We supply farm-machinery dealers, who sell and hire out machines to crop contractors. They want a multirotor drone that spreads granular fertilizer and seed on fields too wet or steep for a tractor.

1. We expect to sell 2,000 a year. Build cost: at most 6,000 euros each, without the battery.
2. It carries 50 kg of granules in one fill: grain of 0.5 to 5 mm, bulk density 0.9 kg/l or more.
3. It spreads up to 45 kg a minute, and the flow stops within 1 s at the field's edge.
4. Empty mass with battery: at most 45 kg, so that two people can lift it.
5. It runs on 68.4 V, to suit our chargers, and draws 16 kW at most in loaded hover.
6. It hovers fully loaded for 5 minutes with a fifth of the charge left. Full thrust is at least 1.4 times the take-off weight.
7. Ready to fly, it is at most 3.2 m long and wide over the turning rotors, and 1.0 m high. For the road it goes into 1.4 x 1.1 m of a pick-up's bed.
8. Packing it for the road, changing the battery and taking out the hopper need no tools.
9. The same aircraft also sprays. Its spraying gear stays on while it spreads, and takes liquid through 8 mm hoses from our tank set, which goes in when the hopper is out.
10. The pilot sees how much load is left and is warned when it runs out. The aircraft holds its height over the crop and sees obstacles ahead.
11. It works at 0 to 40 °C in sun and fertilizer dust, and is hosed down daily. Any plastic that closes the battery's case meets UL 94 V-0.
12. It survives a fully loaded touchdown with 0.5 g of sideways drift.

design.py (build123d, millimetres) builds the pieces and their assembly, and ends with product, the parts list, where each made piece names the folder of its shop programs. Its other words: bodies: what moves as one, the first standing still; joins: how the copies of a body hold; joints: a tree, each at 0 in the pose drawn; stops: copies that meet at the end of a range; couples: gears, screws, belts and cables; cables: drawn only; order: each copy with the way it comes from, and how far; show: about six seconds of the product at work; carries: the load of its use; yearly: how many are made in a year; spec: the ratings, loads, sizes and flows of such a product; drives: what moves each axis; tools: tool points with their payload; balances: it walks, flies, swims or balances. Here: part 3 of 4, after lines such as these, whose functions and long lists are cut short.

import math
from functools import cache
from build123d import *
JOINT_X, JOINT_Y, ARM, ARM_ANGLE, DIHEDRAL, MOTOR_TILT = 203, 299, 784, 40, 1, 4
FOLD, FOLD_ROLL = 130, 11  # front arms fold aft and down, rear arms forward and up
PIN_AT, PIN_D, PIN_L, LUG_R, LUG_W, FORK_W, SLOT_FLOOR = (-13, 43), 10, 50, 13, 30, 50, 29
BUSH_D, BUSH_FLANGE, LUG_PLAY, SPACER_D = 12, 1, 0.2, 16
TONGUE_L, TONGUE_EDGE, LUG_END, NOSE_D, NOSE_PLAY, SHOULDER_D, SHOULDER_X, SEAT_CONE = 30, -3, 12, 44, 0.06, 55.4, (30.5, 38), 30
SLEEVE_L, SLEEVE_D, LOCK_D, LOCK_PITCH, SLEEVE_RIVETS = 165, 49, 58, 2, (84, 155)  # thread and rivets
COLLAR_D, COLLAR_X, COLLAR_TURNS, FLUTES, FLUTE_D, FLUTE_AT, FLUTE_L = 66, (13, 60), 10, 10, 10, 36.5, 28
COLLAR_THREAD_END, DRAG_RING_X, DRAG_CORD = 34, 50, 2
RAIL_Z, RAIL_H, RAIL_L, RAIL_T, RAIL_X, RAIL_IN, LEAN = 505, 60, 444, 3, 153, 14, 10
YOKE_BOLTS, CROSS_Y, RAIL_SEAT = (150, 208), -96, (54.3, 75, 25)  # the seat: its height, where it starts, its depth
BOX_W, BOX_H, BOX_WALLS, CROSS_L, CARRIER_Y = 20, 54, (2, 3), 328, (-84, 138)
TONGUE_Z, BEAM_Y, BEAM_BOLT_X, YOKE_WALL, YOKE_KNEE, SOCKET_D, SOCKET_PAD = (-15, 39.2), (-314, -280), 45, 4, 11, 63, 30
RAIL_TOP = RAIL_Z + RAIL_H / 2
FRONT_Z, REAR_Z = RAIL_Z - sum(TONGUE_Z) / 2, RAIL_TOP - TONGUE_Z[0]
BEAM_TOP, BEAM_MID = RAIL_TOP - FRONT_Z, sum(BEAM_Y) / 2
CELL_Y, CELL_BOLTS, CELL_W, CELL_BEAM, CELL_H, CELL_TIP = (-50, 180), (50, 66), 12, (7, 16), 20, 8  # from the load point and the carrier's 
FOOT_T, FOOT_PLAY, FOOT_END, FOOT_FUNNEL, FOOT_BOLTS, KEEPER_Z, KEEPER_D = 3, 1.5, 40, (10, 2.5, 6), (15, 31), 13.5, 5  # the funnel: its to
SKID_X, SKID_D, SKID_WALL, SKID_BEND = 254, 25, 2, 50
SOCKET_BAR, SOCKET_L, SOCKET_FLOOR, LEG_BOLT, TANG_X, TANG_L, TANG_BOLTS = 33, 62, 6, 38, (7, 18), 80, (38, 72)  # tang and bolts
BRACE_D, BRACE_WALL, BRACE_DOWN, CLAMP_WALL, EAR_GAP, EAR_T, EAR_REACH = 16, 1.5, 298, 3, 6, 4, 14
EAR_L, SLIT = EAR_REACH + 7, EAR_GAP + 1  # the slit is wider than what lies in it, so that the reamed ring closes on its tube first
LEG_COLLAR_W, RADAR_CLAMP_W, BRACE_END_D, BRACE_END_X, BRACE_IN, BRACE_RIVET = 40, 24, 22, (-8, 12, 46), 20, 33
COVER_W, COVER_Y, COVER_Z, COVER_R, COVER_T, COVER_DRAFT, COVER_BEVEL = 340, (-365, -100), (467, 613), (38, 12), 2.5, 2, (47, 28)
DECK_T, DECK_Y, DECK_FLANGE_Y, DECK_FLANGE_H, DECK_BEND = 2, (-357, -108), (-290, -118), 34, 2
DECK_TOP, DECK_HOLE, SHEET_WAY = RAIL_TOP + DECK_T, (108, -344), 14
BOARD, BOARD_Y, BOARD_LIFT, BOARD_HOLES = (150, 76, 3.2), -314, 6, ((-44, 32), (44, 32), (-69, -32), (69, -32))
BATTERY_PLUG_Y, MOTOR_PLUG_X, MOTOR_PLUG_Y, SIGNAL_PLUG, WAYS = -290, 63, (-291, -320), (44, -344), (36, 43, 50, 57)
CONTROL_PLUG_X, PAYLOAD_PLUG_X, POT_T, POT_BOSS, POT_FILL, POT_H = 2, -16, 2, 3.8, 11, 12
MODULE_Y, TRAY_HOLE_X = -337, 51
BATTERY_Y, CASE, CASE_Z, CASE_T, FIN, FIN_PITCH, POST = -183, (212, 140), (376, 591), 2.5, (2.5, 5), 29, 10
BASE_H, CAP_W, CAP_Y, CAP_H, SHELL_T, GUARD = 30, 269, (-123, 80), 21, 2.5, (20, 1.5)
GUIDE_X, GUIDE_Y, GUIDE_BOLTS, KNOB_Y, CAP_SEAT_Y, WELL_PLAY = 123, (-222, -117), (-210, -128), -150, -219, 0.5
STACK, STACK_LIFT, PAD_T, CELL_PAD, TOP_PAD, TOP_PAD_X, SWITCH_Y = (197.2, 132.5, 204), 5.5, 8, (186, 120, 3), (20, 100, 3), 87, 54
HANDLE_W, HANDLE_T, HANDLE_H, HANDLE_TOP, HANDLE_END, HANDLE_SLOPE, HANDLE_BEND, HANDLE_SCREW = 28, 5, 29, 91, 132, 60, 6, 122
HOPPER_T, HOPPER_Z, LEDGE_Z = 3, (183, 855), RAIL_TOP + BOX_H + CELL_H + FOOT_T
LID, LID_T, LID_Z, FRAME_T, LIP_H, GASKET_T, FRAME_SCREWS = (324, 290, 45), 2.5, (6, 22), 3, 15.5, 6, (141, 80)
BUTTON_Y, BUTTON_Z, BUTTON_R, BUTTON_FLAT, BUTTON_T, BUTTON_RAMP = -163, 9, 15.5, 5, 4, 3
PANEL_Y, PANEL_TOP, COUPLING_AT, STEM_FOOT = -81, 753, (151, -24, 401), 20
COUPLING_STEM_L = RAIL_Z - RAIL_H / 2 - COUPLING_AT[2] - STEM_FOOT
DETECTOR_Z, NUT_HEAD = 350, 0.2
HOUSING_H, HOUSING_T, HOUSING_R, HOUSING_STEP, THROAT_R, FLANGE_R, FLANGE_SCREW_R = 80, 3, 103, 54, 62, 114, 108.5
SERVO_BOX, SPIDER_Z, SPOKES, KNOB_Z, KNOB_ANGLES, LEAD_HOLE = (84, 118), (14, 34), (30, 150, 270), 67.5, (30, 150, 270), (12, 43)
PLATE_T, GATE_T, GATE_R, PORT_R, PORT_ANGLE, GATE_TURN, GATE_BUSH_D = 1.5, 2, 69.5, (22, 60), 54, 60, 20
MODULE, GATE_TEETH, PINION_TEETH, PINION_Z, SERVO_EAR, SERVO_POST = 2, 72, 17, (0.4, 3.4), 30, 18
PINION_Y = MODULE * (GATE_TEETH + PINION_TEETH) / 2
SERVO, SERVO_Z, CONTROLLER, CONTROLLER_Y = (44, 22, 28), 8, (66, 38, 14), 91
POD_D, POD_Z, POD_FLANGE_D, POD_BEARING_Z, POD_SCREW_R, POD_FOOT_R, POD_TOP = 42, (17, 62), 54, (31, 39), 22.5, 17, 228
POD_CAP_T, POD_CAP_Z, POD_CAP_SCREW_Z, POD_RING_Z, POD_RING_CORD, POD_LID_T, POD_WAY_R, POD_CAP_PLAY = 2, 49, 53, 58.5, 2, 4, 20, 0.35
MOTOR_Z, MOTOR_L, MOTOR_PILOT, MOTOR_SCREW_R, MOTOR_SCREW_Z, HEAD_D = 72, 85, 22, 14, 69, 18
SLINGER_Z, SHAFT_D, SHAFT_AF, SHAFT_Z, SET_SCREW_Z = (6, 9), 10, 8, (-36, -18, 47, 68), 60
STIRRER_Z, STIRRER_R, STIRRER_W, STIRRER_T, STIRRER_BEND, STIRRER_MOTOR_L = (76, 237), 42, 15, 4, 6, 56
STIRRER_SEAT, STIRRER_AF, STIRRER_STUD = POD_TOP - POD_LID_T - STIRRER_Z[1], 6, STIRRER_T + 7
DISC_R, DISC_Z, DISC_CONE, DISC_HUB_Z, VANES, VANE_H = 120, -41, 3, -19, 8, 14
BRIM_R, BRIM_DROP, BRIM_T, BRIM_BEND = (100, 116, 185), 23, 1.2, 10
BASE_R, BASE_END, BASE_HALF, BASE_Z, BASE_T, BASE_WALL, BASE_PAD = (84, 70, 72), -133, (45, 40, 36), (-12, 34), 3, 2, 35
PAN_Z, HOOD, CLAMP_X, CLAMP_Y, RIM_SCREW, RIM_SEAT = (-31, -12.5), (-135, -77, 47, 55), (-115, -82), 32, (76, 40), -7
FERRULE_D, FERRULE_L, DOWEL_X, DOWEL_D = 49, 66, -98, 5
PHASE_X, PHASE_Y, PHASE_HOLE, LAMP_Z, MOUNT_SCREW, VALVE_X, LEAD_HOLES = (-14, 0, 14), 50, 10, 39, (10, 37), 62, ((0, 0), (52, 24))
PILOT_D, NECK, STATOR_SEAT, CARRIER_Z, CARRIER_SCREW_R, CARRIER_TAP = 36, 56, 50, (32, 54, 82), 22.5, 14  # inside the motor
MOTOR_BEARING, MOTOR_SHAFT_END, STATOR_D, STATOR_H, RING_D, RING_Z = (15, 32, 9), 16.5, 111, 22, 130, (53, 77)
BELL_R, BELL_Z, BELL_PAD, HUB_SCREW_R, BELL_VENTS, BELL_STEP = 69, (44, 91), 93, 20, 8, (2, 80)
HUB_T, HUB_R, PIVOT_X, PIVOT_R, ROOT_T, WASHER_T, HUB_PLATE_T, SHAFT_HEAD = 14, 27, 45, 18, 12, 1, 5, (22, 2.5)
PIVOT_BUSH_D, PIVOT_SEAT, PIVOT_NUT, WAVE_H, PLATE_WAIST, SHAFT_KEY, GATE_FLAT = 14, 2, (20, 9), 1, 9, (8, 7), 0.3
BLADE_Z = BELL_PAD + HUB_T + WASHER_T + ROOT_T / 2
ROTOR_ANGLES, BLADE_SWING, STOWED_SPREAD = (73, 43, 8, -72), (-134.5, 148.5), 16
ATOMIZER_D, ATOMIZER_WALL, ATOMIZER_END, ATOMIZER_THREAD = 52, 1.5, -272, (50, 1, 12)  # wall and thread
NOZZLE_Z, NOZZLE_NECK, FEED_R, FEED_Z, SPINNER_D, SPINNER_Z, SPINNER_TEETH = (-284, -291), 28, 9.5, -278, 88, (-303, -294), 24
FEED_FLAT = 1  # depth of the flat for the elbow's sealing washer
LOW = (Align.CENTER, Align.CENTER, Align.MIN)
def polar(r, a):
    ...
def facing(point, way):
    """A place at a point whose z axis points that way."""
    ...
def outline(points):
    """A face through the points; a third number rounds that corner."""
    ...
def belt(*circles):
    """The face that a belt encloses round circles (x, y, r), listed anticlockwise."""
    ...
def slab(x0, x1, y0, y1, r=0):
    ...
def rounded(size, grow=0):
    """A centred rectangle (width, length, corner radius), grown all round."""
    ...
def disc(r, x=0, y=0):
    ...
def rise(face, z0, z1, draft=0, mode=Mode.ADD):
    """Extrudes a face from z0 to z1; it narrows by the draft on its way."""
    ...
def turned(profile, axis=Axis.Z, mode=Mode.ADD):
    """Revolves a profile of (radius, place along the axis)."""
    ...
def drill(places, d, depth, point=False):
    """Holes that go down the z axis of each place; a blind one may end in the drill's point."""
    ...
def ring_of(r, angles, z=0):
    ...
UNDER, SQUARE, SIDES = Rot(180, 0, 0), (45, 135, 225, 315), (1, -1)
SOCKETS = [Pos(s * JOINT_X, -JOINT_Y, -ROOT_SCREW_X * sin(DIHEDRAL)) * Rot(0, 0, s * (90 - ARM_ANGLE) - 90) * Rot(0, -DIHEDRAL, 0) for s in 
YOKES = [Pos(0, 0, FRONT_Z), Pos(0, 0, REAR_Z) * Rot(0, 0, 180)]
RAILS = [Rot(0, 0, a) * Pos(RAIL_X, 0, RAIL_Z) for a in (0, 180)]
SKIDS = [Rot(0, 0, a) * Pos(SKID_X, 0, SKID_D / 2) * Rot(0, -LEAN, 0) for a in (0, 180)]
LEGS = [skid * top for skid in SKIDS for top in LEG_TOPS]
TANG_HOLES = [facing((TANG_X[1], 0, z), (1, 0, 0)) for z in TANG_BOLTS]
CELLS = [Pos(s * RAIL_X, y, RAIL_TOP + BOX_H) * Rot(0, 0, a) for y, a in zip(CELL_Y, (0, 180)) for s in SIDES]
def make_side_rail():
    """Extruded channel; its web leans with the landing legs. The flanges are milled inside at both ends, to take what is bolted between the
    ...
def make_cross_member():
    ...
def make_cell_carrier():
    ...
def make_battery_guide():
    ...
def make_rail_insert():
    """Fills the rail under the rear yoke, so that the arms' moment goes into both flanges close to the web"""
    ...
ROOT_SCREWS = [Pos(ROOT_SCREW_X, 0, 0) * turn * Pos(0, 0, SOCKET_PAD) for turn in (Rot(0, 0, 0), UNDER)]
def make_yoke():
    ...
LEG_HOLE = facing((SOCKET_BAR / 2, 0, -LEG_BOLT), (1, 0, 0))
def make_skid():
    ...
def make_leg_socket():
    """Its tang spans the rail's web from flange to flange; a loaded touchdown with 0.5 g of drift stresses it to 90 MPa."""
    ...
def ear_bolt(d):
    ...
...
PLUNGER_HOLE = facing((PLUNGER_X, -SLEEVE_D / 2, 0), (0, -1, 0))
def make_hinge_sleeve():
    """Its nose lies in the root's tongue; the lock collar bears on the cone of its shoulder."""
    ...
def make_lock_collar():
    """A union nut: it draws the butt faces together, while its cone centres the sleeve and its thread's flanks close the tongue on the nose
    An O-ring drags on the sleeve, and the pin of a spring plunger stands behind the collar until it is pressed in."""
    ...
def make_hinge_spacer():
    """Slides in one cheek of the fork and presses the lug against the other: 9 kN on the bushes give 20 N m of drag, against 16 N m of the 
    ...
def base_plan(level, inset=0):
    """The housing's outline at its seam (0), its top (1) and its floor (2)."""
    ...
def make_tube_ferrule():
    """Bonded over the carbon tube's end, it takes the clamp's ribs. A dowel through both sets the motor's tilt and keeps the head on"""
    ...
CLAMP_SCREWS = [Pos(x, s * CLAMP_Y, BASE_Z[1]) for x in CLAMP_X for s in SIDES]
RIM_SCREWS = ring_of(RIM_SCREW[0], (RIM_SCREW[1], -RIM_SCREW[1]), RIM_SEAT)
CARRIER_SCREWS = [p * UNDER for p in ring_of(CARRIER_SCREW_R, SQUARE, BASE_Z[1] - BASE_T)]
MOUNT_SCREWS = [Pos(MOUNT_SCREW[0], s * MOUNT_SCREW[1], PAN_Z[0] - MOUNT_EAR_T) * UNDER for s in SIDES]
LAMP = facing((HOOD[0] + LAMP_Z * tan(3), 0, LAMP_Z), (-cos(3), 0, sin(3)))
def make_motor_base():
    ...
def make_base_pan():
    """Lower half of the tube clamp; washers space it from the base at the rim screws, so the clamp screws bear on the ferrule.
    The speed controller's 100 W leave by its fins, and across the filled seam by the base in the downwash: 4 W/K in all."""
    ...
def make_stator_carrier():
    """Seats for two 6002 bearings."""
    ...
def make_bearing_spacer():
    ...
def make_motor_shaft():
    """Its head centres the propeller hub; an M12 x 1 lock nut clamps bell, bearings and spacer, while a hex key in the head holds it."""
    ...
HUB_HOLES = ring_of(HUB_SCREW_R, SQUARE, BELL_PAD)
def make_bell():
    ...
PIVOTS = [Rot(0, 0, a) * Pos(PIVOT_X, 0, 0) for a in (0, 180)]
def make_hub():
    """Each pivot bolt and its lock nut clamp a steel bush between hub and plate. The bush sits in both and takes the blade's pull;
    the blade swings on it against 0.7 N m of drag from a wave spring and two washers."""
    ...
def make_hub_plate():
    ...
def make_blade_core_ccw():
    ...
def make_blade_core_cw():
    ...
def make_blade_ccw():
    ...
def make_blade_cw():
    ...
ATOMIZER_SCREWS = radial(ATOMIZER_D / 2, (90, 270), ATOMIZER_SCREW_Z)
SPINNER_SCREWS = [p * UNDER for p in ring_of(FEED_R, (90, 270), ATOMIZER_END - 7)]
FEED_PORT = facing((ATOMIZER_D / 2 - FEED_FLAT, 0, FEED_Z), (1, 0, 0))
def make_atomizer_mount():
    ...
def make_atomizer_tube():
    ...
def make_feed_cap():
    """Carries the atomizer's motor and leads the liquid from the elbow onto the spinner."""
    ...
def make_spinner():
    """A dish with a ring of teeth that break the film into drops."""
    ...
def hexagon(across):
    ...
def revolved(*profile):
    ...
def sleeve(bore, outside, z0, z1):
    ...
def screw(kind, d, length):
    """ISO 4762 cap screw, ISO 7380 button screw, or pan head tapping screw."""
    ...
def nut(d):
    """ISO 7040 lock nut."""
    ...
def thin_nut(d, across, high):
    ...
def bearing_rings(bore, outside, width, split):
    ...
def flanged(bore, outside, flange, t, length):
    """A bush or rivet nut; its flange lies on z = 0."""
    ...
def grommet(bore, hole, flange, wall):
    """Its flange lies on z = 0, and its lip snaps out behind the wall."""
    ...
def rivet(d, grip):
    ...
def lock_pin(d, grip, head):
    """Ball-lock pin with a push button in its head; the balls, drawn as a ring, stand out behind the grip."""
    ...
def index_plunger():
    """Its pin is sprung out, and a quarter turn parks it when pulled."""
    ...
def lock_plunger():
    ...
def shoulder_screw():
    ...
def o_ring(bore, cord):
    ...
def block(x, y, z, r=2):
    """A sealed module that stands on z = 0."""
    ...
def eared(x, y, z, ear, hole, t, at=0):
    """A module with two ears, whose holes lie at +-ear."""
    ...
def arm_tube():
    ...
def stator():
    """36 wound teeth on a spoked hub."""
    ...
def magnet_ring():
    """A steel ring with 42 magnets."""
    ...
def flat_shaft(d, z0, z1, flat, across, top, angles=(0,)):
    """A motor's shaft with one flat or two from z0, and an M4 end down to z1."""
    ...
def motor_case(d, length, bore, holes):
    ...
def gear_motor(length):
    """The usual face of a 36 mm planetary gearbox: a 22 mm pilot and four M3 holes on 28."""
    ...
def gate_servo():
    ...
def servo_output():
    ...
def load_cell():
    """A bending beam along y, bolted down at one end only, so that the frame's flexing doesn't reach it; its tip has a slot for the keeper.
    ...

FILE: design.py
def radio_antenna():
    """A blade that stands aft from the rail's end; its spigot lies in the rail insert, on the last bolt."""
    w, h, bolt = BOX_W / 2 - BOX_WALLS[0] - 0.1, BOX_H / 2 - BOX_WALLS[1] - 0.1, YOKE_BOLTS[1] - RAIL_L / 2
    with BuildPart() as p:
        extrude(Plane.YZ * outline([(0, -30), (135, -30, 10), (170, -10, 10), (170, 24, 6), (112, 24, 6), (96, 8, 6), (0, 8)]), 8.2, both=True)
        extrude(Plane.XZ * slab(-w, w, -h, h, 1.5), 7 - bolt)
        drill([Pos(0, bolt, h)], 6.2, 2 * h)
    return p.part


def speed_controller():
    """With the keyed socket for its supply and CAN plug."""
    with BuildPart() as p:
        add(block(80, 58, 28, 4))
        rise(slab(-48, -38, -15, 15, 1), 12, 28)
    return p.part


def seam_filler():
    with BuildPart() as p:
        rise((base_plan(0) - base_plan(0, BASE_WALL) - slab(2 * BASE_END, 0, -FERRULE_D / 2 - 1, FERRULE_D / 2 + 1)).face(), PAN_Z[1], BASE_Z[0])
    return p.part


def level_sensor():
    with BuildPart() as p:
        add(eared(52, 44, 18, 34, 4.5, 3))
        add(facing((0, 20, 9), (0, 1, 0)) * revolved((0, 0), (7.5, 0), (7.5, 14), (5.5, 14), (4, 32), (0, 32)))
    return p.part


def radar(body):
    """A radar that hangs by a lug between the ears of its clamp; the lug's hole lies along y, and its shoulder lies against the ears' tips."""
    with BuildPart() as p:
        add(body)
        extrude(Plane.XZ * (slab(-11, 11, -16, 7, 2) - disc(2.75)).face(), EAR_GAP / 2, both=True)
        rise(slab(-12, 12, -8, 8, 1), -16, EAR_REACH - EAR_L - 0.05)
    return p.part


def cell_stack():
    with BuildPart() as p:
        with GridLocations(11, 0, 18, 1):
            Box(10.2, STACK[1], STACK[2] - 4, align=LOW)
        Box(STACK[0] - 0.2, 110, STACK[2], align=LOW)
    return p.part


def battery_plug():
    """Its boot fills the gap in the cap's front rib."""
    with BuildPart() as p:
        rise(slab(-36, 36, -9, 9, 3), 0, -38)
        chamfer(p.edges().group_by(Axis.Z)[0], 2)
        rise(slab(-29.8, 29.8, 0, BOOT_END - BATTERY_PLUG_Y), 0, SHELL_T - CAP_H + 0.1)
        rise(belt(*[(x, 0, 7) for x, _ in PLUG_SCREWS]), 0, -4)
        drill([Pos(x, 0, 0) for x, _ in PLUG_SCREWS], 5.5, 4)
    return p.part


def header(name, height):
    w, l, r = ON_BOARD[name][0]
    return block(w, l, height, r)


def battery_socket():
    with BuildPart() as p:
        add(header("Battery socket", 32))
        mouth = slab(-36.2, 36.2, -9.2, 9.2, 3)
        rise(mouth, 21, 32, mode=Mode.SUBTRACT)
        rise(mouth, 29, 32, -30, Mode.SUBTRACT)
    return p.part


def motor_plug():
    """The board's socket with the angled plug latched on it."""
    with BuildPart() as p:
        add(header("Motor plug", 10))
        add(Pos(12.5, 0, 6) * block(45, 27, 12))
    return p.part


def potting():
    """It covers every track and leg; the screws' heads stay free."""
    top = POT_BOSS + BOARD[2]
    with BuildPart() as p:
        rise(rounded(POT), POT_T, POT_FILL)
        add(make_potting_tray(), mode=Mode.SUBTRACT)
        rise(rounded((*BOARD[:2], 0)), POT_BOSS, top, mode=Mode.SUBTRACT)
        for foot, places in ON_BOARD.values():
            for place in places:
                rise(place * rounded(foot), top, POT_FILL, mode=Mode.SUBTRACT)
        for *foot, below, above in PART_ROOMS:
            rise(slab(*foot), POT_BOSS - below, top + above, mode=Mode.SUBTRACT)
        drill([Pos(x, y, POT_FILL) for x, y in BOARD_HOLES], 6.5, POT_FILL)
    return p.part


def hose_coupling():
    """Its arms lie in the plane x = 0; it hangs by the tapped boss on top."""
    with BuildPart() as p:
        extrude(Plane.YZ * disc(12), 9, both=True)
        rise(disc(7.5), 0, STEM_FOOT)
        for a, length in COUPLING_ARMS:
            add(facing((0, 0, 0), (0, *polar(1, a))) * revolved((0, 0), (6, 0), (6, length - 22), (8.5, length - 22), (8.5, length - 4), (6.5, length), (0, length)))
        drill([Pos(0, 0, STEM_FOOT)], 6, 10)
    return p.part


def coupling_stem():
    with BuildPart() as p:
        rise(hexagon(10), 0, -COUPLING_STEM_L)
        rise(disc(3), 12, -COUPLING_STEM_L - 8)
    return p.part


def fitting(d, length, thread, stub, socket=0):
    """A hose fitting or valve: a round body down from z = 0, with a threaded stub on top and a threaded socket below."""
    bottom = [(0, socket - length), (5, socket - length), (5, -length)] if socket else [(0, -length)]
    return revolved((0, stub), (thread / 2, stub), (thread / 2, 0), (d / 2 - 1.5, 0), (d / 2, -1.5), (d / 2, -0.4 * length), (d / 2 - 2, -0.45 * length), (d / 2 - 2, -0.55 * length),
                    (d / 2, -0.6 * length), (d / 2, 3 - length), (d / 2 - 3, -length), *bottom[::-1])


def elbow():
    with BuildPart() as p:
        turned([(0, -6), (3, -6), (3, 0), (5.5, 0), (5.5, 15), (0, 15)], Axis.X)
        add(Pos(9.5, 0, 0) * revolved((0, 0), (5, 0), (5, 8), (7, 8), (7, 16), (0, 16)))
        drill([facing((-6, 0, 0), (-1, 0, 0))], 3, 17)
        drill([Pos(9.5, 0, 16)], 4, 16)
    return p.part


COUPLING_ARMS, BOOT_END = ((-13, 54), (188, 62), (218, 48)), BATTERY_Y - CASE[1] / 2 + 4


# ---------------------------------------------------------------- where the copies stand

def each(frames, *places):
    return [f * p for f in frames for p in places]


def beneath(places, grip):
    """The nuts' places for bolts that go through this grip."""
    return [p * Pos(0, 0, -grip) * UNDER for p in places]


def up(z):
    return Pos(0, 0, z)


ARMS = ["front left", "front right", "rear right", "rear left"]
HANDS, ENDS = (1, -1, 1, -1), (-1, -1, 1, 1)  # hand 1: the arm folds anticlockwise and its rotor turns clockwise
ARM_FRAMES = each(YOKES, *SOCKETS)
HINGES = [f * Rot(90 - 90 * hand + hand * end * FOLD_ROLL, 0, 0) for f, hand, end in zip(ARM_FRAMES, HANDS, ENDS)]
UPRIGHT = [h * (UNDER if hand < 0 else Rot(0, 0, 0)) for h, hand in zip(HINGES, HANDS)]
PINS = each(HINGES, Pos(*PIN_AT))
HEADS = [f * Pos(ARM, 0, 0) * Rot(-hand * MOTOR_TILT, 0, 0) for f, hand in zip(ARM_FRAMES, HANDS)]
ROTORS = [h * Rot(0, 0, a) for h, a in zip(HEADS, ROTOR_ANGLES)]
BLADES = each(ROTORS, *[p * up(BLADE_Z) for p in PIVOTS])
BATTERY, CAP, BOARD_AT = Pos(0, BATTERY_Y, CASE_Z[0]), Pos(0, BATTERY_Y, CASE_Z[1]), Pos(0, BOARD_Y, DECK_TOP + BOARD_LIFT + POT_BOSS)
BOARD_TOP, TRAY_TOP, VALVE = BOARD_AT.position.Z + BOARD[2], FRONT_Z + TONGUE_Z[0], Pos(VALVE_X, 0, PAN_Z[0])
RADAR_CLAMPS = [Location(Plane(b.position, (0, 0, -1), (1, 0, 0))) for b in BRACES]
RADARS = [Pos(b.position) * up(-BRACE_D / 2 - EAR_REACH) for b in BRACES]
CELL_Z, STEM_L, VALVE_L, OUTLET_L = RAIL_TOP + BOX_H, 50, 50, 24
STACK_AT, STIRRER_AT, PLATE_Z = BATTERY * up(STACK_LIFT), SPREADER * up(POD_TOP - POD_LID_T) * UNDER, ROOT_T / 2 + WASHER_T + WAVE_H

AT = {"Yoke": YOKES, "Side rail": RAILS, "Cross member": [Pos(0, CROSS_Y, RAIL_Z) * Rot(0, 0, 90)], "Skid": SKIDS, "Leg socket": LEGS, "Leg collar": LEG_COLLARS,
      "Brace": BRACES, "Brace end": BRACE_EYES, "Brace rivet": each(BRACE_EYES, Pos(BRACE_RIVET, 0, BRACE_END_D / 2)), "Radar clamp": RADAR_CLAMPS,
      "Obstacle radar": RADARS[:1], "Terrain radar": RADARS[1:], "Leg bolt": each(LEGS, LEG_HOLE), "Tang bolt": each(LEGS, *TANG_HOLES),
      "Clamp bolt": each(LEG_COLLARS, ear_bolt(SKID_D)) + each(RADAR_CLAMPS, ear_bolt(BRACE_D)),
      "Cell carrier": [Pos(s * RAIL_X, 0, RAIL_TOP + BOX_H / 2) for s in SIDES],
      "Load cell": CELLS, "Hopper foot": CELLS, "Foot bolt": LEDGE_HOLES, "Keeper pin": [cell * Rot(0, 0, a) * KEEPER for cell, a in zip(CELLS, (0, 180, 180, 0))],
      "Cross bolt": [Pos(s * RAIL_X, CROSS_Y, RAIL_TOP) for s in SIDES], "Yoke bolt": [Pos(s * RAIL_X, -y, DECK_TOP) for y in YOKE_BOLTS for s in SIDES],
      "Cell bolt": each(CELLS, *[Pos(0, y, CELL_BEAM[1]) for y in CELL_BOLTS]), "Rear bolt": [Pos(s * RAIL_X, y, REAR_Z + TONGUE_Z[1]) for y in YOKE_BOLTS for s in SIDES],
      "Rail insert": [Pos(s * RAIL_X, 0, RAIL_Z) for s in SIDES], "Radio antenna": [Pos(s * RAIL_X, RAIL_L / 2, RAIL_Z) for s in SIDES],
      "Deck": [up(RAIL_TOP)], "Avionics tray": [Pos(0, BEAM_MID, TRAY_TOP - DECK_T)],

      "Beam bolt": [Pos(s * BEAM_BOLT_X, y, z) for y, z in ((BEAM_MID, DECK_TOP), (-BEAM_MID, REAR_Z + BEAM_TOP)) for s in SIDES],
      "Payload socket": [Pos(0, -BEAM_MID, REAR_Z + TONGUE_Z[0]) * UNDER],
      "Battery guide": [Pos(s * GUIDE_X, BATTERY_Y, DECK_TOP + BOX_H / 2) for s in SIDES], "Guide bolt": [Pos(s * GUIDE_X, y, CASE_Z[1]) for y in GUIDE_BOLTS for s in SIDES],
      "Battery knob": [Pos(s * GUIDE_X, KNOB_Y, CASE_Z[1] + CAP_H) for s in SIDES],
      "Board standoff": [Pos(x, BOARD_Y + y, RAIL_TOP) for x, y in BOARD_HOLES], "Power board": [BOARD_AT], "Board screw": [BOARD_AT * Pos(x, y, BOARD[2]) for x, y in BOARD_HOLES],
      **{name: each([BOARD_AT * up(BOARD[2])], *places) for name, (_, places) in ON_BOARD.items()}, "Potting tray": [BOARD_AT * up(-POT_BOSS)], "Potting": [BOARD_AT * up(-POT_BOSS)],
      "Antenna": [Pos(s * 142, -332, DECK_TOP) for s in SIDES],
      "Flight controller": [Pos(0, MODULE_Y, TRAY_TOP)], "CAN hub": [Pos(90, MODULE_Y, TRAY_TOP)], "Receiver": [Pos(-92, MODULE_Y, TRAY_TOP)],
      "Nose cover": [COVER_AT], "Cover nut": [h * up(-COVER_T - DECK_T) * UNDER for h in COVER_HOLES],
      "Cover catch": [Location(Plane(h.position, (0, 1, 0), Plane(h).z_dir)) for h in COVER_HOLES[:2]], "Cover screw": [h * up(t) for h, t in zip(COVER_HOLES, (2, 2, 0, 0))],
      "Finned housing": [BATTERY], "Battery base": [BATTERY], "Battery vent": [BATTERY * BASE_VENT], "Battery cap": [CAP], "Battery handle": [CAP * up(CAP_H)], "Cell stack": [STACK_AT], "Battery manager": [STACK_AT * up(STACK[2])],
      "Cell pad": [STACK_AT * UNDER, *[STACK_AT * Pos(s * STACK[0] / 2, 0, STACK[2] / 2) * Rot(0, s * 90, 0) for s in SIDES]], "Top pad": [STACK_AT * Pos(s * TOP_PAD_X, 0, STACK[2]) for s in SIDES],
      "Thermal pad": [STACK_AT * Pos(0, s * STACK[1] / 2, STACK[2] / 2) * Rot(-s * 90, 0, 0) for s in SIDES],
      "Power button": [CAP * Pos(0, SWITCH_Y, CAP_H)], "Power button nut": [CAP * Pos(0, SWITCH_Y, CAP_H - SHELL_T) * UNDER],
      "Corner guard": [BATTERY * Pos(x + math.copysign(POST / 2 + GUARD[1], x), y + math.copysign(POST / 2 + GUARD[1], y)) * Rot(0, 0, 180 + 90 * k) for k, (x, y) in enumerate(POSTS)],
      "Case screw": [BATTERY * Pos(x, y, -3) * UNDER for x, y in POSTS] + [CAP * Pos(x, y, 3) for x, y in POSTS],
      "Battery plug": [Pos(0, BATTERY_PLUG_Y, CASE_Z[1] + CAP_H - SHELL_T)],
      "Cap bolt": [CAP * Pos(s * HANDLE_SCREW, 0, CAP_H + HANDLE_T) for s in SIDES] + [CAP * Pos(x, y, CAP_H) for x, y in PLUG_SCREWS],
      "Hopper": [up(0)], "Lid frame": [LID_AT], "Lid": [LID_AT], "Lid gasket": [LID_AT * up(LID_Z[1] - LID_T - GASKET_T)], "Lid bolt": each([LID_AT], *LID_PINS),
      "Frame bolt": each([LID_AT], *FRAME_HOLES), "Turn button": each([LID_AT], *BUTTONS), "Button washer": [LID_AT * b * up(BUTTON_T) for b in BUTTONS], "Button bolt": [LID_AT * b * up(BUTTON_T + 0.5) for b in BUTTONS],
      "Neck eyelet": NECK_HOLES, "Wall rivet nut": DETECTOR_HOLES,
      "Empty detector": [Pos(0, BIN_REAR + NUT_HEAD, DETECTOR_Z) * Rot(-90, 0, 0)], "Detector screw": each(DETECTOR_HOLES, up(NUT_HEAD + 3)),
      "Hose coupling": [Pos(s * COUPLING_AT[0], *COUPLING_AT[1:]) for s in SIDES], "Coupling stem": [Pos(s * COUPLING_AT[0], COUPLING_AT[1], RAIL_Z - RAIL_H / 2) for s in SIDES],
      "Large grommet": each(HEADS, *[Pos(x, PHASE_Y, BASE_Z[1]) for x in PHASE_X]), "Small grommet": each(HEADS, Pos(*LEAD_HOLES[1], PAN_Z[0]) * UNDER),
      "Sheet grommet": [*[Pos(s * DECK_HOLE[0], DECK_HOLE[1], DECK_TOP) for s in SIDES], *[Pos(s * TRAY_HOLE_X, MODULE_Y, TRAY_TOP) for s in SIDES]],
      "Medium grommet": [SPREADER * LEAD_PLACE], "Mount insert": each(HEADS, *[h * up(-ATOMIZER_WALL - 0.3) for h in ATOMIZER_SCREWS]),
      "Spreader housing": [SPREADER], "Spreader knob": each([SPREADER], *KNOBS), "Gate plate": [SPREADER * up(-PLATE_T)], "Gate": [SPREADER], "Gate bush": [SPREADER * up(GATE_T)],
      "Servo post": [SPREADER * p * up(-PLATE_T) for p in SERVO_POSTS], "Gate servo": [SPREADER * Pos(0, PINION_Y, SERVO_Z)], "Servo output": [SPREADER * Pos(0, PINION_Y, 0)],
      "Servo screw": [SPREADER * p * up(SERVO_POST - PLATE_T + 2.5) for p in SERVO_POSTS], "Pinion": [SPREADER * Pos(0, PINION_Y, PINION_Z[0])],
      "Pinion washer": [SPREADER * Pos(0, PINION_Y, PINION_Z[0]) * UNDER], "Pinion screw": [SPREADER * Pos(0, PINION_Y, PINION_Z[0] - 0.5) * UNDER],
      "Brim": [SPREADER * up(-PLATE_T) * UNDER], "Brim bolt": each([SPREADER], *FLANGE_HOLES), "Pod body": [SPREADER], "Pod foot screw": each([SPREADER], *POD_FOOT_HOLES),
      "Lip seal": [SPREADER * up(POD_Z[0])], "Pod bearing inner": [SPREADER * up(z) for z in POD_BEARING_Z], "Pod bearing outer": [SPREADER * up(z) for z in POD_BEARING_Z],
      "Motor flange": [SPREADER], "Motor screw": each([SPREADER], *MOTOR_SCREWS), "Gear motor": [SPREADER * up(MOTOR_Z)], "Gear motor output": [SPREADER * up(MOTOR_Z)],
      "Pod cap": [SPREADER], "Pod screw": each([SPREADER], *FLANGE_SCREWS), "Pod ring": [SPREADER * up(POD_RING_Z)], "Pod cap screw": each([SPREADER], *POD_CAP_SCREWS),
      "Spreader controller": [SPREADER * Pos(0, CONTROLLER_Y, HOUSING_STEP - HOUSING_T) * UNDER],
      "Conduit": [SPREADER * facing((0, 0, LEAD_HOLE[1]), (0, 1, 0))], "Neck gasket": [SPREADER * up(HOUSING_STEP)], "Gate wiper": [SPREADER * up(GATE_T - 0.5)],
      "Stirrer motor": [STIRRER_AT], "Stirrer motor output": [STIRRER_AT], "Stirrer screw": each([SPREADER], *STIRRER_SCREWS), "Stirrer seal": [SPREADER * up(POD_TOP)],
      "Stirrer": [SPREADER * up(STIRRER_Z[1])], "Stirrer nut": [SPREADER * up(STIRRER_Z[1] + STIRRER_T + 1)], "Stirrer washer": [SPREADER * up(STIRRER_Z[1] + STIRRER_T)],
      "Disc shaft": [SPREADER], "Set screw": [SPREADER * SET_SCREW * up(-1)], "Slinger": [SPREADER * up(SLINGER_Z[0])], "Disc": [SPREADER],
      "Disc washer": [SPREADER * up(DISC_HUB_Z) * UNDER], "Disc nut": [SPREADER * up(DISC_HUB_Z - 0.8) * UNDER],
      "Hinge root": HINGES, "Root screw": each(ARM_FRAMES, *ROOT_SCREWS), "Hinge sleeve": HINGES, "Lock collar": HINGES, "Arm tube": HINGES, "Tube rivet": each(HINGES, *SLEEVE_HOLES),
      "Lock plunger": each(HINGES, PLUNGER_HOLE * up(-0.4)), "Lock pin": each(HINGES, PLUNGER_HOLE * up(-0.4)), "Tube ferrule": HEADS, "Head dowel": each(HEADS, Pos(DOWEL_X, 0, PAN_Z[0] + 0.5)), "Seam filler": HEADS,
      "Hinge spacer": each(PINS, up(-SLOT_Z[0])), "Hinge pin": each(PINS, up(HINGE_SPACER_L - SLOT_Z[0])), "Pin spring": each(PINS, UNDER * up(FORK_W / 2)), "Pin nut": each(PINS, UNDER * up(FORK_W / 2 + 2)),
      "Drag ring": each(HINGES, facing((DRAG_RING_X, 0, 0), (1, 0, 0))), "Hinge bush": each(PINS, up(LUG_W / 2), UNDER * up(LUG_W / 2)),
      "Motor base": HEADS, "Base pan": HEADS, "Clamp screw": each(HEADS, *CLAMP_SCREWS), "Rim screw": each(HEADS, *RIM_SCREWS), "Lamp": each(HEADS, LAMP),
      "Rim washer": each(HEADS, *[s * up(PAN_Z[1] - RIM_SEAT) for s in RIM_SCREWS]),
      "Speed controller": each(HEADS, Pos(-7, 0, PAN_Z[0] + BASE_WALL)), "Stator carrier": HEADS, "Carrier screw": each(HEADS, *CARRIER_SCREWS), "Stator": HEADS,
      "Motor bearing outer": each(HEADS, up(CARRIER_Z[0]), up(CARRIER_Z[2] - MOTOR_BEARING[2])), "Bearing spacer": each(ROTORS, up(CARRIER_Z[0] + MOTOR_BEARING[2])),
      "Bell": ROTORS, "Magnet ring": ROTORS, "Motor shaft": ROTORS, "Shaft nut": each(ROTORS, up(CARRIER_Z[0]) * UNDER), "Hub": each(ROTORS, up(BELL_PAD)),
      "Hub screw": each(ROTORS, *[h * up(HUB_T / 2) for h in HUB_HOLES]), "Hub plate": each(ROTORS, up(BLADE_Z + PLATE_Z)), "Blade spring": each(BLADES, up(PLATE_Z - WAVE_H)),
      "Pivot nut": each(ROTORS, *[q * up(BELL_PAD + PIVOT_NUT[1]) * UNDER for q in PIVOTS]),
      "Pivot bolt": each(BLADES, up(PLATE_Z + HUB_PLATE_T)), "Blade washer": each(BLADES, up(-ROOT_T / 2 - WASHER_T), up(ROOT_T / 2)), "Blade bush": BLADES,
      "Blade CW": BLADES[0:2] + BLADES[4:6], "Blade CCW": BLADES[2:4] + BLADES[6:8],
      "Atomizer mount": HEADS, "Mount screw": each(HEADS, *MOUNT_SCREWS), "Atomizer tube": HEADS, "Atomizer screw": each(HEADS, *ATOMIZER_SCREWS), "Feed cap": HEADS,
      "Atomizer motor": each(HEADS, up(ATOMIZER_END)), "Atomizer rotor": HEADS, "Spinner screw": each(HEADS, *SPINNER_SCREWS), "Spinner": HEADS, "Spinner nut": each(HEADS, up(SPINNER_Z[0]) * UNDER),
      "Elbow": each(HEADS, Pos(ATOMIZER_D / 2, 0, FEED_Z)), "Elbow washer": each(HEADS, FEED_PORT),
      "Valve stem": each(HEADS, VALVE), "Valve": each(HEADS, VALVE * up(-STEM_L)), "Valve outlet": each(HEADS, VALVE * up(-STEM_L - VALVE_L))}
AT.update({"Motor bearing inner": AT["Motor bearing outer"], "Blade core CW": AT["Blade CW"], "Blade core CCW": AT["Blade CCW"],
           "Leg nut": beneath(AT["Leg bolt"], SOCKET_BAR), "Tang nut": beneath(AT["Tang bolt"], TANG_X[1] - TANG_X[0] + RAIL_T),
           "Clamp nut": beneath(AT["Clamp bolt"], EAR_GAP + 2 * EAR_T), "Cross nut": beneath(AT["Cross bolt"], RAIL_H), "Yoke nut": beneath(AT["Yoke bolt"], RAIL_H + DECK_T),
           "Cell nut": beneath(AT["Cell bolt"][:4], CELL_BEAM[1] + BOX_H + RAIL_T) + beneath(AT["Cell bolt"][4:], CELL_BEAM[1] + BOX_H + (RAIL_H - RAIL_SEAT[0]) / 2),
           "Rear nut": beneath(AT["Rear bolt"], TONGUE_Z[1] - TONGUE_Z[0] + RAIL_H),
           "Beam nut": beneath(AT["Beam bolt"], BEAM_TOP - TONGUE_Z[0] + 2 * DECK_T), "Guide nut": beneath(AT["Guide bolt"], BOX_H + DECK_T),
           "Cap nut": beneath(AT["Cap bolt"][:2], HANDLE_T + SHELL_T) + beneath(AT["Cap bolt"][2:], SHELL_T + 4), "Frame nut": beneath(AT["Frame bolt"], FRAME_T + HOPPER_T),
           "Lid nut": beneath(AT["Lid bolt"], HINGE_GRIP), "Button nut": beneath(AT["Button bolt"], BUTTON_Z + BUTTON_T + 0.5), "Brim nut": beneath(AT["Brim bolt"], HOUSING_T + PLATE_T + BRIM_T),
           "Foot washer": beneath(LEDGE_HOLES, FOOT_T + HOPPER_T), "Foot nut": beneath(LEDGE_HOLES, FOOT_T + HOPPER_T + 1), "Coupling nut": each(AT["Coupling stem"], up(RAIL_T))})


def placed(piece, places):
    return [place * piece for place in places]


if __name__ == "__main__":
    assembly = Compound(children=[
        *placed(make_yoke(), AT["Yoke"]),  # Yoke
        *placed(make_side_rail(), AT["Side rail"]),  # Side rail
        *placed(make_cross_member(), AT["Cross member"]),  # Cross member
        *placed(make_cell_carrier(), AT["Cell carrier"]),  # Cell carrier
        *placed(make_battery_guide(), AT["Battery guide"]),  # Battery guide
        *placed(make_rail_insert(), AT["Rail insert"]),  # Rail insert
        *placed(make_skid(), AT["Skid"]),  # Skid
        *placed(make_leg_socket(), AT["Leg socket"]),  # Leg socket
        *placed(make_leg_collar(), AT["Leg collar"]),  # Leg collar
        *placed(make_brace(), AT["Brace"]),  # Brace
        *placed(make_brace_end(), AT["Brace end"]),  # Brace end
        *placed(make_radar_clamp(), AT["Radar clamp"]),  # Radar clamp
        *placed(make_deck(), AT["Deck"]),  # Deck
        *placed(make_avionics_tray(), AT["Avionics tray"]),  # Avionics tray
        *placed(make_power_board(), AT["Power board"]),  # Power board
        *placed(make_potting_tray(), AT["Potting tray"]),  # Potting tray
        *placed(make_nose_cover(), AT["Nose cover"]),  # Nose cover
        *placed(make_cover_catch(), AT["Cover catch"]),  # Cover catch
        *placed(make_finned_housing(), AT["Finned housing"]),  # Finned housing
        *placed(make_corner_guard(), AT["Corner guard"]),  # Corner guard
        *placed(make_battery_base(), AT["Battery base"]),  # Battery base
        *placed(make_cell_pad(), AT["Cell pad"]),  # Cell pad
        *placed(make_top_pad(), AT["Top pad"]),  # Top pad
        *placed(make_battery_cap(), AT["Battery cap"]),  # Battery cap
        *placed(make_battery_handle(), AT["Battery handle"]),  # Battery handle
        *placed(make_hopper(), AT["Hopper"]),  # Hopper
        *placed(make_hopper_foot(), AT["Hopper foot"]),  # Hopper foot
        *placed(make_lid_frame(), AT["Lid frame"]),  # Lid frame
        *placed(make_lid(), AT["Lid"]),  # Lid
        *placed(make_lid_gasket(), AT["Lid gasket"]),  # Lid gasket
        *placed(make_turn_button(), AT["Turn button"]),  # Turn button
        *placed(make_spreader_housing(), AT["Spreader housing"]),  # Spreader housing
        *placed(make_neck_gasket(), AT["Neck gasket"]),  # Neck gasket
        *placed(make_conduit(), AT["Conduit"]),  # Conduit
        *placed(make_gate_plate(), AT["Gate plate"]),  # Gate plate
        *placed(make_gate(), AT["Gate"]),  # Gate
        *placed(make_pinion(), AT["Pinion"]),  # Pinion
        *placed(make_pod_body(), AT["Pod body"]),  # Pod body
        *placed(make_motor_flange(), AT["Motor flange"]),  # Motor flange
        *placed(make_pod_cap(), AT["Pod cap"]),  # Pod cap
        *placed(make_disc_shaft(), AT["Disc shaft"]),  # Disc shaft
        *placed(make_slinger(), AT["Slinger"]),  # Slinger
        *placed(make_stirrer(), AT["Stirrer"]),  # Stirrer
        *placed(make_disc(), AT["Disc"]),  # Disc
        *placed(make_brim(), AT["Brim"]),  # Brim
        *placed(make_hinge_root(), AT["Hinge root"]),  # Hinge root
        *placed(make_hinge_sleeve(), AT["Hinge sleeve"]),  # Hinge sleeve
        *placed(make_lock_collar(), AT["Lock collar"]),  # Lock collar
        *placed(make_hinge_spacer(), AT["Hinge spacer"]),  # Hinge spacer
        *placed(make_tube_ferrule(), AT["Tube ferrule"]),  # Tube ferrule
        *placed(make_motor_base(), AT["Motor base"]),  # Motor base
        *placed(make_base_pan(), AT["Base pan"]),  # Base pan
        *placed(make_stator_carrier(), AT["Stator carrier"]),  # Stator carrier
        *placed(make_bearing_spacer(), AT["Bearing spacer"]),  # Bearing spacer
        *placed(make_motor_shaft(), AT["Motor shaft"]),  # Motor shaft
        *placed(make_bell(), AT["Bell"]),  # Bell
        *placed(make_hub(), AT["Hub"]),  # Hub
        *placed(make_hub_plate(), AT["Hub plate"]),  # Hub plate
        *placed(make_blade_cw(), AT["Blade CW"]),  # Blade CW
        *placed(make_blade_ccw(), AT["Blade CCW"]),  # Blade CCW
        *placed(make_blade_core_cw(), AT["Blade core CW"]),  # Blade core CW
        *placed(make_blade_core_ccw(), AT["Blade core CCW"]),  # Blade core CCW
        *placed(make_atomizer_mount(), AT["Atomizer mount"]),  # Atomizer mount
        *placed(make_atomizer_tube(), AT["Atomizer tube"]),  # Atomizer tube
        *placed(make_feed_cap(), AT["Feed cap"]),  # Feed cap
        *placed(make_spinner(), AT["Spinner"]),  # Spinner
        *placed(screw("ISO4762", 5, 40), AT["Leg bolt"]),  # Leg bolt
        *placed(nut(5), AT["Leg nut"]),  # Leg nut
        *placed(screw("ISO7380", 6, 25), AT["Tang bolt"]),  # Tang bolt
        *placed(nut(6), AT["Tang nut"]),  # Tang nut
        *placed(screw("ISO4762", 5, 22), AT["Clamp bolt"]),  # Clamp bolt
        *placed(nut(5), AT["Clamp nut"]),  # Clamp nut
        *placed(screw("ISO4762", 6, 70), AT["Cross bolt"]),  # Cross bolt
        *placed(nut(6), AT["Cross nut"]),  # Cross nut
        *placed(screw("ISO4762", 6, 70), AT["Yoke bolt"]),  # Yoke bolt
        *placed(nut(6), AT["Yoke nut"]),  # Yoke nut
        *placed(screw("ISO4762", 5, 80), AT["Cell bolt"]),  # Cell bolt
        *placed(nut(5), AT["Cell nut"]),  # Cell nut
        *placed(screw("ISO4762", 6, 130), AT["Rear bolt"]),  # Rear bolt
        *placed(nut(6), AT["Rear nut"]),  # Rear nut
        *placed(screw("ISO4762", 5, 70), AT["Beam bolt"]),  # Beam bolt
        *placed(nut(5), AT["Beam nut"]),  # Beam nut
        *placed(screw("ISO4762", 5, 65), AT["Guide bolt"]),  # Guide bolt
        *placed(nut(5), AT["Guide nut"]),  # Guide nut
        *placed(screw("ISO7380", 3, 12), AT["Board screw"]),  # Board screw
        *placed(screw("ISO7380", 4, 10), AT["Cover screw"]),  # Cover screw
        *placed(screw("TAPPING", 4.2, 19), AT["Case screw"]),  # Case screw
        *placed(screw("ISO7380", 5, 16), AT["Cap bolt"]),  # Cap bolt
        *placed(nut(5), AT["Cap nut"]),  # Cap nut
        *placed(screw("ISO7380", 4, 12), AT["Frame bolt"]),  # Frame bolt
        *placed(nut(4), AT["Frame nut"]),  # Frame nut
        *placed(screw("ISO7380", 4, 20), AT["Lid bolt"]),  # Lid bolt
        *placed(nut(4), AT["Lid nut"]),  # Lid nut
        *placed(screw("ISO7380", 4, 20), AT["Button bolt"]),  # Button bolt
        *placed(nut(4), AT["Button nut"]),  # Button nut
        *placed(screw("ISO4762", 4, 12), AT["Detector screw"]),  # Detector screw
        *placed(screw("ISO7380", 5, 16), AT["Foot bolt"]),  # Foot bolt
        *placed(sleeve(5.3, 15, 0, 1), AT["Foot washer"]),  # Foot washer
        *placed(nut(5), AT["Foot nut"]),  # Foot nut
        *placed(nut(6), AT["Coupling nut"]),  # Coupling nut
        *placed(screw("ISO4762", 3, 8), AT["Servo screw"]),  # Servo screw
        *placed(screw("ISO7380", 3, 6), AT["Pinion screw"]),  # Pinion screw
        *placed(screw("ISO4762", 4, 12), AT["Brim bolt"]),  # Brim bolt
        *placed(nut(4), AT["Brim nut"]),  # Brim nut
        *placed(screw("ISO4762", 3, 10), AT["Pod foot screw"]),  # Pod foot screw
        *placed(screw("ISO4762", 3, 8), AT["Motor screw"]),  # Motor screw
        *placed(screw("ISO4762", 3, 10), AT["Pod screw"]),  # Pod screw
        *placed(screw("ISO7380", 3, 8), AT["Pod cap screw"]),  # Pod cap screw
        *placed(screw("ISO7380", 3, 10), AT["Stirrer screw"]),  # Stirrer screw
        *placed(sleeve(4.3, 12, 0, 1), AT["Stirrer washer"]),  # Stirrer washer
        *placed(nut(4), AT["Stirrer nut"]),  # Stirrer nut
        *placed(nut(8), AT["Pin nut"]),  # Pin nut
        *placed(screw("ISO4762", 5, 12), AT["Root screw"]),  # Root screw
        *placed(screw("ISO4762", 5, 60), AT["Clamp screw"]),  # Clamp screw
        *placed(screw("ISO4762", 4, 16), AT["Rim screw"]),  # Rim screw
        *placed(screw("ISO4762", 5, 16), AT["Carrier screw"]),  # Carrier screw
        *placed(nut(12), AT["Shaft nut"]),  # Shaft nut
        *placed(screw("ISO4762", 5, 16), AT["Hub screw"]),  # Hub screw
        *placed(screw("ISO7380", 8, 35), AT["Pivot bolt"]),  # Pivot bolt
        *placed(nut(8), AT["Pivot nut"]),  # Pivot nut
        *placed(screw("ISO4762", 5, 12), AT["Mount screw"]),  # Mount screw
        *placed(screw("ISO7380", 3, 6), AT["Atomizer screw"]),  # Atomizer screw
        *placed(screw("ISO4762", 3, 12), AT["Spinner screw"]),  # Spinner screw
        *placed(nut(4), AT["Spinner nut"]),  # Spinner nut
        *placed(rivet(4, BRACE_END_D), AT["Brace rivet"]),  # Brace rivet
        *placed(revolved((1, 1.3), (2.5, 1.2), (4, 0.6), (4, 0), (2.05, 0), (2.05, -8), (1, -8)), AT["Tube rivet"]),  # Tube rivet
        *placed(revolved((0, 0), (2, 0), (2.5, 0.5), (2.5, 9.5), (2, 10), (0, 10)), AT["Head dowel"]),  # Head dowel
        *placed(radar(revolved((0, -14), (36, -14, 5), (36, -92, 5), (0, -92))), AT["Obstacle radar"]),  # Obstacle radar
        *placed(radar(up(-14) * UNDER * block(56, 44, 58, 6)), AT["Terrain radar"]),  # Terrain radar
        *placed(load_cell(), AT["Load cell"]),  # Load cell
        *placed(lock_pin(KEEPER_D, 2 * FOOT_HALF + 0.5, 14), AT["Keeper pin"]),  # Keeper pin
        *placed(eared(64, 28, 26, BEAM_BOLT_X, 5.5, 4), AT["Payload socket"]),  # Payload socket
        *placed(flanged(5.4, 7, 11, 0.5, 4), AT["Neck eyelet"]),  # Neck eyelet
        *placed(flanged(4, 6, 7, NUT_HEAD, 10), AT["Wall rivet nut"]),  # Wall rivet nut
        *placed(sleeve(3, 4, -4, 0), AT["Mount insert"]),  # Mount insert
        *placed(grommet(11, SHEET_WAY, 18, DECK_T), AT["Sheet grommet"]),  # Sheet grommet
        *placed(grommet(7, PHASE_HOLE, 13, BASE_T), AT["Large grommet"]),  # Large grommet
        *placed(grommet(9, LEAD_HOLE[0], 15, HOUSING_T), AT["Medium grommet"]),  # Medium grommet
        *placed(grommet(3.4, 6, 9, BASE_WALL), AT["Small grommet"]),  # Small grommet
        *placed(lock_pin(6, CAP_H + BOX_WALLS[1], 20), AT["Battery knob"]),  # Battery knob
        *placed(index_plunger(), AT["Spreader knob"]),  # Spreader knob
        *placed(sleeve(3, 4.2, 0, DECK_T + BOARD_LIFT), AT["Board standoff"]),  # Board standoff
        *placed(sleeve(3, 4.2, 0, SERVO_POST), AT["Servo post"]),  # Servo post
        *placed(flanged(4, 5.4, 7.9, 2, 0.9), AT["Cover nut"]),  # Cover nut
        *placed(battery_socket(), AT["Battery socket"]),  # Battery socket
        *placed(battery_plug(), AT["Battery plug"]),  # Battery plug
        *placed(motor_plug(), AT["Motor plug"]),  # Motor plug
        *placed(header("Signal plug", 12), AT["Signal plug"]),  # Signal plug
        *placed(header("Control plug", 12), AT["Control plug"]),  # Control plug
        *placed(header("Payload plug", 12), AT["Payload plug"]),  # Payload plug
        *placed(potting(), AT["Potting"]),  # Potting
        *placed(revolved((0, 0), (11, 0), (10, 44, 5), (0, 44)), AT["Antenna"]),  # Antenna
        *placed(radio_antenna(), AT["Radio antenna"]),  # Radio antenna
        *placed(block(73, 38, 19, 4), AT["Flight controller"]),  # Flight controller
        *placed(block(50, 36, 16, 3), AT["CAN hub"]),  # CAN hub
        *placed(block(62, 36, 17, 3), AT["Receiver"]),  # Receiver
        *placed(cell_stack(), AT["Cell stack"]),  # Cell stack
        *placed(block(150, 80, 20), AT["Battery manager"]),  # Battery manager
        *placed(block(STACK[0], STACK[2], 1.5, 0.4), AT["Thermal pad"]),  # Thermal pad
        *placed(revolved((0, 4), (5.5, 4), (6.5, 3), (6.5, 0), (VENT_D / 2, 0), (VENT_D / 2, -SHELL_T - 0.05), (VENT_D / 2 + 0.5, -SHELL_T - 0.05), (3.5, -SHELL_T - 2), (0, -SHELL_T - 2)), AT["Battery vent"]),  # Battery vent
        *placed(revolved((0, -20), (6, -20), (6, 0), (7.5, 0), (7, 1.5), (4.5, 1.5), (4.5, 3), (0, 3)), AT["Power button"]),  # Power button
        *placed(thin_nut(12, 18, 6), AT["Power button nut"]),  # Power button nut
        *placed(sleeve(4.3, 9, 0, 0.5), AT["Button washer"]),  # Button washer
        *placed(level_sensor(), AT["Empty detector"]),  # Empty detector

        *placed(hose_coupling(), AT["Hose coupling"]),  # Hose coupling
        *placed(coupling_stem(), AT["Coupling stem"]),  # Coupling stem
        *placed(flanged(17, GATE_BUSH_D - 0.1, 26, SLINGER_Z[0] - GATE_T - 0.3, PLATE_T + GATE_T), AT["Gate bush"]),  # Gate bush
        *placed(gate_servo(), AT["Gate servo"]),  # Gate servo
        *placed(servo_output(), AT["Servo output"]),  # Servo output
        *placed(block(*CONTROLLER, 4), AT["Spreader controller"]),  # Spreader controller
        *placed(revolved((5, 1), (7, 0), (11, 0), (11, 7), (9.5, 7), (9.5, 3), (5, 3)), AT["Lip seal"]),  # Lip seal
        *placed(revolved((4, 3), (5, 4), (7, 4), (7, 0), (6, 0), (6, 2), (4, 2)), AT["Stirrer seal"]),  # Stirrer seal
        *placed(o_ring(POD_FLANGE_D - 1.5 * POD_RING_CORD, POD_RING_CORD), AT["Pod ring"]),  # Pod ring
        *placed(sleeve(2 * THROAT_R + 5.8, 2 * GATE_R - 1, 0, 5), AT["Gate wiper"]),  # Gate wiper
        *placed(bearing_rings(10, 26, 8, 15.1)[0], AT["Pod bearing inner"]),  # Pod bearing inner
        *placed(bearing_rings(10, 26, 8, 15.1)[1], AT["Pod bearing outer"]),  # Pod bearing outer
        *placed(gear_motor(MOTOR_L), AT["Gear motor"]),  # Gear motor
        *placed(flat_shaft(8, -20, -20, -4, 7, 20), AT["Gear motor output"]),  # Gear motor output
        *placed(gear_motor(STIRRER_MOTOR_L), AT["Stirrer motor"]),  # Stirrer motor
        *placed(flat_shaft(8, STIRRER_SEAT - STIRRER_T + 0.2, STIRRER_SEAT - STIRRER_STUD, STIRRER_SEAT, STIRRER_AF, 20, (90, 270)), AT["Stirrer motor output"]),  # Stirrer motor output
        *placed(revolved((0, -5), (1.55, -5), (2, -4.5), (2, 0), (0, 0)), AT["Set screw"]),  # Set screw
        *placed(sleeve(3.2, 7, 0, 0.5), AT["Pinion washer"]),  # Pinion washer
        *placed(sleeve(8.4, 15, 0, 0.8), AT["Disc washer"]),  # Disc washer
        *placed(revolved((4, 0), (8, 0), (8, 10.4), (16, 10.4), (16, 18.4), (4, 18.4)), AT["Disc nut"]),  # Disc nut
        *placed(arm_tube(), AT["Arm tube"]),  # Arm tube
        *placed(shoulder_screw(), AT["Hinge pin"]),  # Hinge pin
        *placed(sleeve(8.4, 18, 0, 2), AT["Pin spring"]),  # Pin spring
        *placed(flanged(PIN_D + 0.04, BUSH_D, 20, BUSH_FLANGE, 11), AT["Hinge bush"]),  # Hinge bush
        *placed(o_ring(SLEEVE_D, DRAG_CORD), AT["Drag ring"]),  # Drag ring
        *placed(lock_plunger()[0], AT["Lock plunger"]),  # Lock plunger
        *placed(lock_plunger()[1], AT["Lock pin"]),  # Lock pin
        *placed(sleeve(4.3, 8, 0, BASE_Z[0] - PAN_Z[1]), AT["Rim washer"]),  # Rim washer
        *placed(block(26, 30, 9, 3), AT["Lamp"]),  # Lamp
        *placed(speed_controller(), AT["Speed controller"]),  # Speed controller
        *placed(seam_filler(), AT["Seam filler"]),  # Seam filler
        *placed(stator(), AT["Stator"]),  # Stator
        *placed(magnet_ring(), AT["Magnet ring"]),  # Magnet ring
        *placed(bearing_rings(*MOTOR_BEARING, 20.4)[0], AT["Motor bearing inner"]),  # Motor bearing inner
        *placed(bearing_rings(*MOTOR_BEARING, 20.4)[1], AT["Motor bearing outer"]),  # Motor bearing outer
        *placed(sleeve(PIVOT_BUSH_D + 0.2, 32, 0, WASHER_T), AT["Blade washer"]),  # Blade washer
        *placed(sleeve(PIVOT_BUSH_D + 0.3, 28, 0, WAVE_H), AT["Blade spring"]),  # Blade spring
        *placed(sleeve(8.2, PIVOT_BUSH_D - 0.03, -ROOT_T / 2 - WASHER_T - PIVOT_SEAT, PLATE_Z + PIVOT_SEAT), AT["Blade bush"]),  # Blade bush
        *placed(motor_case(36, 48, 5, ring_of(FEED_R, (90, 270))), AT["Atomizer motor"]),  # Atomizer motor
        *placed(flat_shaft(5, SPINNER_Z[0] + 0.2, SPINNER_Z[0] - 6, SPINNER_Z[1], 4.5, ATOMIZER_END + 20), AT["Atomizer rotor"]),  # Atomizer rotor
        *placed(elbow(), AT["Elbow"]),  # Elbow
        *placed(sleeve(6.1, 10, 0, FEED_FLAT), AT["Elbow washer"]),  # Elbow washer
        *placed(fitting(22, STEM_L, 12, 15, 10), AT["Valve stem"]),  # Valve stem
        *placed(fitting(27, VALVE_L, 10, 8, 10), AT["Valve"]),  # Valve
        *placed(fitting(19, OUTLET_L, 10, 8), AT["Valve outlet"]),  # Valve outlet
    ])

BLACK, ANODISED, BLACK_PLASTIC, GREY_PLASTIC, STAINLESS, ZINC = "#1c2326 paint", "#1c2326 anodised", "#1e2528 plastic", "#7d868b plastic", "stainless steel", "zinc steel"


def thread(male, d, pitch, start, end):
    """A thread between two points; a number stands for a point on z."""
    start, end = [p if isinstance(p, tuple) else (0, 0, p) for p in (start, end)]
    return {"male": male, "d": d, "pitch": pitch, "from": start, "to": end}


FACE_THREADS = [thread(False, 3, 0.5, *[(q.position.X, q.position.Y, z) for z in (0, 7)]) for q in MOTOR_SCREWS]
PIECES = {
    "Yoke": {"folder": "yoke", "material": "aluminium A356", "finish": BLACK},
    "Side rail": {"folder": "side_rail", "material": "aluminium 6061-T6", "finish": ANODISED},
    "Cross member": {"folder": "cross_member", "material": "aluminium 6063-T6", "finish": ANODISED},
    "Cell carrier": {"folder": "cell_carrier", "material": "aluminium 6063-T6", "finish": ANODISED},
    "Battery guide": {"folder": "battery_guide", "material": "aluminium 6063-T6", "finish": ANODISED},
    "Rail insert": {"folder": "rail_insert", "material": "aluminium 6063-T6", "finish": ANODISED},
    "Skid": {"folder": "skid", "material": "aluminium 6061-T6", "finish": BLACK},
    "Leg socket": {"folder": "leg_socket", "material": "aluminium 6061-T6", "finish": ANODISED},
    "Leg collar": {"folder": "leg_collar", "material": "aluminium 6063-T6", "finish": ANODISED},
    "Brace": {"folder": "brace", "material": "aluminium 6061-T6", "finish": ANODISED},
    "Brace end": {"folder": "brace_end", "material": "aluminium 6061-T6", "finish": ANODISED},
    "Radar clamp": {"folder": "radar_clamp", "material": "aluminium 6063-T6", "finish": ANODISED},
    "Deck": {"folder": "deck", "material": "aluminium 5052-H32", "finish": ANODISED},
    "Avionics tray": {"folder": "avionics_tray", "material": "aluminium 5052-H32", "finish": ANODISED},
    "Power board": {"folder": "power_board", "material": "FR4", "finish": "green plastic"},
    "Potting tray": {"folder": "potting_tray", "material": "PC-ABS V0", "finish": BLACK_PLASTIC},
    "Nose cover": {"folder": "nose_cover", "material": "ASA", "finish": "#0f62c9 plastic"},
    "Cover catch": {"folder": "cover_catch", "material": "ASA", "finish": BLACK_PLASTIC},
    "Finned housing": {"folder": "finned_housing", "material": "aluminium 6063-T6", "finish": "#a9b0b4 anodised"},
    "Corner guard": {"folder": "corner_guard", "material": "PVC", "finish": BLACK_PLASTIC},
    "Battery base": {"folder": "battery_base", "material": "PC-ABS V0", "finish": BLACK_PLASTIC},
    "Cell pad": {"folder": "cell_pad", "material": "foam", "finish": "black rubber"},
    "Top pad": {"folder": "top_pad", "material": "foam", "finish": "black rubber"},
    "Battery cap": {"folder": "battery_cap", "material": "PC-ABS V0", "finish": BLACK_PLASTIC},
    "Battery handle": {"folder": "battery_handle", "material": "aluminium 5052-H32", "finish": ANODISED},
    "Hopper": {"folder": "hopper", "material": "HDPE", "finish": "#eceeed plastic"},
    "Hopper foot": {"folder": "hopper_foot", "material": "PA6-GF30", "finish": BLACK_PLASTIC},
    "Lid frame": {"folder": "lid_frame", "material": "ASA", "finish": GREY_PLASTIC},
    "Lid": {"folder": "lid", "material": "ASA", "finish": GREY_PLASTIC},
    "Lid gasket": {"folder": "lid_gasket", "material": "foam", "finish": "black rubber"},
    "Turn button": {"folder": "turn_button", "material": "acetal (POM)", "finish": "light grey plastic"},
    "Spreader housing": {"folder": "spreader_housing", "material": "PA6-GF30", "finish": BLACK_PLASTIC},
    "Neck gasket": {"folder": "neck_gasket", "material": "foam", "finish": "black rubber"},
    "Conduit": {"folder": "conduit", "material": "stainless steel 304", "finish": "stainless steel"},
    "Gate plate": {"folder": "gate_plate", "material": "stainless steel 304", "finish": "stainless steel"},
    "Gate": {"folder": "gate", "material": "stainless steel 420", "finish": "stainless steel"},
    "Pinion": {"folder": "pinion", "material": "stainless steel 420", "finish": "stainless steel"},
    "Pod body": {"folder": "pod_body", "material": "aluminium 6061-T6", "finish": ANODISED},
    "Motor flange": {"folder": "motor_flange", "material": "aluminium 6061-T6", "finish": ANODISED},
    "Pod cap": {"folder": "pod_cap", "material": "PA6-GF30", "finish": BLACK_PLASTIC},
    "Disc shaft": {"folder": "disc_shaft", "material": "stainless steel 303", "finish": "stainless steel"},
    "Slinger": {"folder": "slinger", "material": "stainless steel 304", "finish": "stainless steel"},
    "Stirrer": {"folder": "stirrer", "material": "stainless steel 304", "finish": "stainless steel"},
    "Disc": {"folder": "disc", "material": "PA6-GF30", "finish": BLACK_PLASTIC},
    "Brim": {"folder": "brim", "material": "aluminium 5052-H32", "finish": ANODISED},
    "Hinge root": {"folder": "hinge_root", "material": "aluminium 6061-T6", "finish": ANODISED, "threads": [thread(True, LOCK_D, LOCK_PITCH, *[(x, 0, 0) for x in (COLLAR_X[0], TONGUE_L)])]},
    "Hinge sleeve": {"folder": "hinge_sleeve", "material": "aluminium 6061-T6", "finish": ANODISED},
    "Lock collar": {"folder": "lock_collar", "material": "aluminium 6061-T6", "finish": ANODISED, "threads": [thread(False, LOCK_D, LOCK_PITCH, *[(x, 0, 0) for x in (COLLAR_X[0], COLLAR_THREAD_END)])]},
    "Hinge spacer": {"folder": "hinge_spacer", "material": "stainless steel 303", "finish": "stainless steel"},
    "Tube ferrule": {"folder": "tube_ferrule", "material": "aluminium 6061-T6", "finish": ANODISED},
    "Motor base": {"folder": "motor_base", "material": "aluminium A380", "finish": BLACK},
    "Base pan": {"folder": "base_pan", "material": "aluminium A380", "finish": BLACK},
    "Stator carrier": {"folder": "stator_carrier", "material": "aluminium 6061-T6", "finish": ANODISED},
    "Bearing spacer": {"folder": "bearing_spacer", "material": "aluminium 6061-T6", "finish": "aluminium"},
    "Motor shaft": {"folder": "motor_shaft", "material": "stainless steel 303", "finish": "stainless steel"},
    "Bell": {"folder": "bell", "material": "aluminium A380", "finish": BLACK},
    "Hub": {"folder": "hub", "material": "aluminium 6061-T6", "finish": ANODISED},
    "Hub plate": {"folder": "hub_plate", "material": "aluminium 6061-T6", "finish": ANODISED},
    "Blade CW": {"folder": "blade_cw", "material": "PA6-GF30", "finish": "#33383c plastic"},
    "Blade CCW": {"folder": "blade_ccw", "material": "PA6-GF30", "finish": "#33383c plastic"},
    "Blade core CW": {"folder": "blade_core_cw", "material": "PA6-GF30", "finish": "#33383c plastic"},
    "Blade core CCW": {"folder": "blade_core_ccw", "material": "PA6-GF30", "finish": "#33383c plastic"},
    "Atomizer mount": {"folder": "atomizer_mount", "material": "PA6-GF30", "finish": BLACK_PLASTIC},
    "Atomizer tube": {"folder": "atomizer_tube", "material": "aluminium 6063-T6", "finish": "#0c8fe8 anodised", "threads": [thread(False, *ATOMIZER_THREAD[:2], ATOMIZER_END, ATOMIZER_END + ATOMIZER_THREAD[2])]},
    "Feed cap": {"folder": "feed_cap", "material": "aluminium 6061-T6", "finish": ANODISED, "threads": [thread(True, *ATOMIZER_THREAD[:2], ATOMIZER_END + 2, ATOMIZER_END + ATOMIZER_THREAD[2])]},
    "Spinner": {"folder": "spinner", "material": "acetal (POM)", "finish": BLACK_PLASTIC},
    "Leg bolt": {"bought": "ISO4762 M5x40", "finish": STAINLESS},
    "Leg nut": {"bought": "ISO7040 M5", "finish": STAINLESS},
    "Tang bolt": {"bought": "ISO7380 M6x25", "finish": STAINLESS},
    "Tang nut": {"bought": "ISO7040 M6", "finish": STAINLESS},
    "Clamp bolt": {"bought": "ISO4762 M5x22", "finish": STAINLESS},
    "Clamp nut": {"bought": "ISO7040 M5", "finish": STAINLESS},
    "Cross bolt": {"bought": "ISO4762 M6x70", "finish": STAINLESS},
    "Cross nut": {"bought": "ISO7040 M6", "finish": STAINLESS},
    "Yoke bolt": {"bought": "ISO4762 M6x70", "finish": STAINLESS},
    "Yoke nut": {"bought": "ISO7040 M6", "finish": STAINLESS},
    "Cell bolt": {"bought": "ISO4762 M5x80", "finish": STAINLESS},
    "Cell nut": {"bought": "ISO7040 M5", "finish": STAINLESS},
    "Rear bolt": {"bought": "ISO4762 M6x130", "finish": STAINLESS},
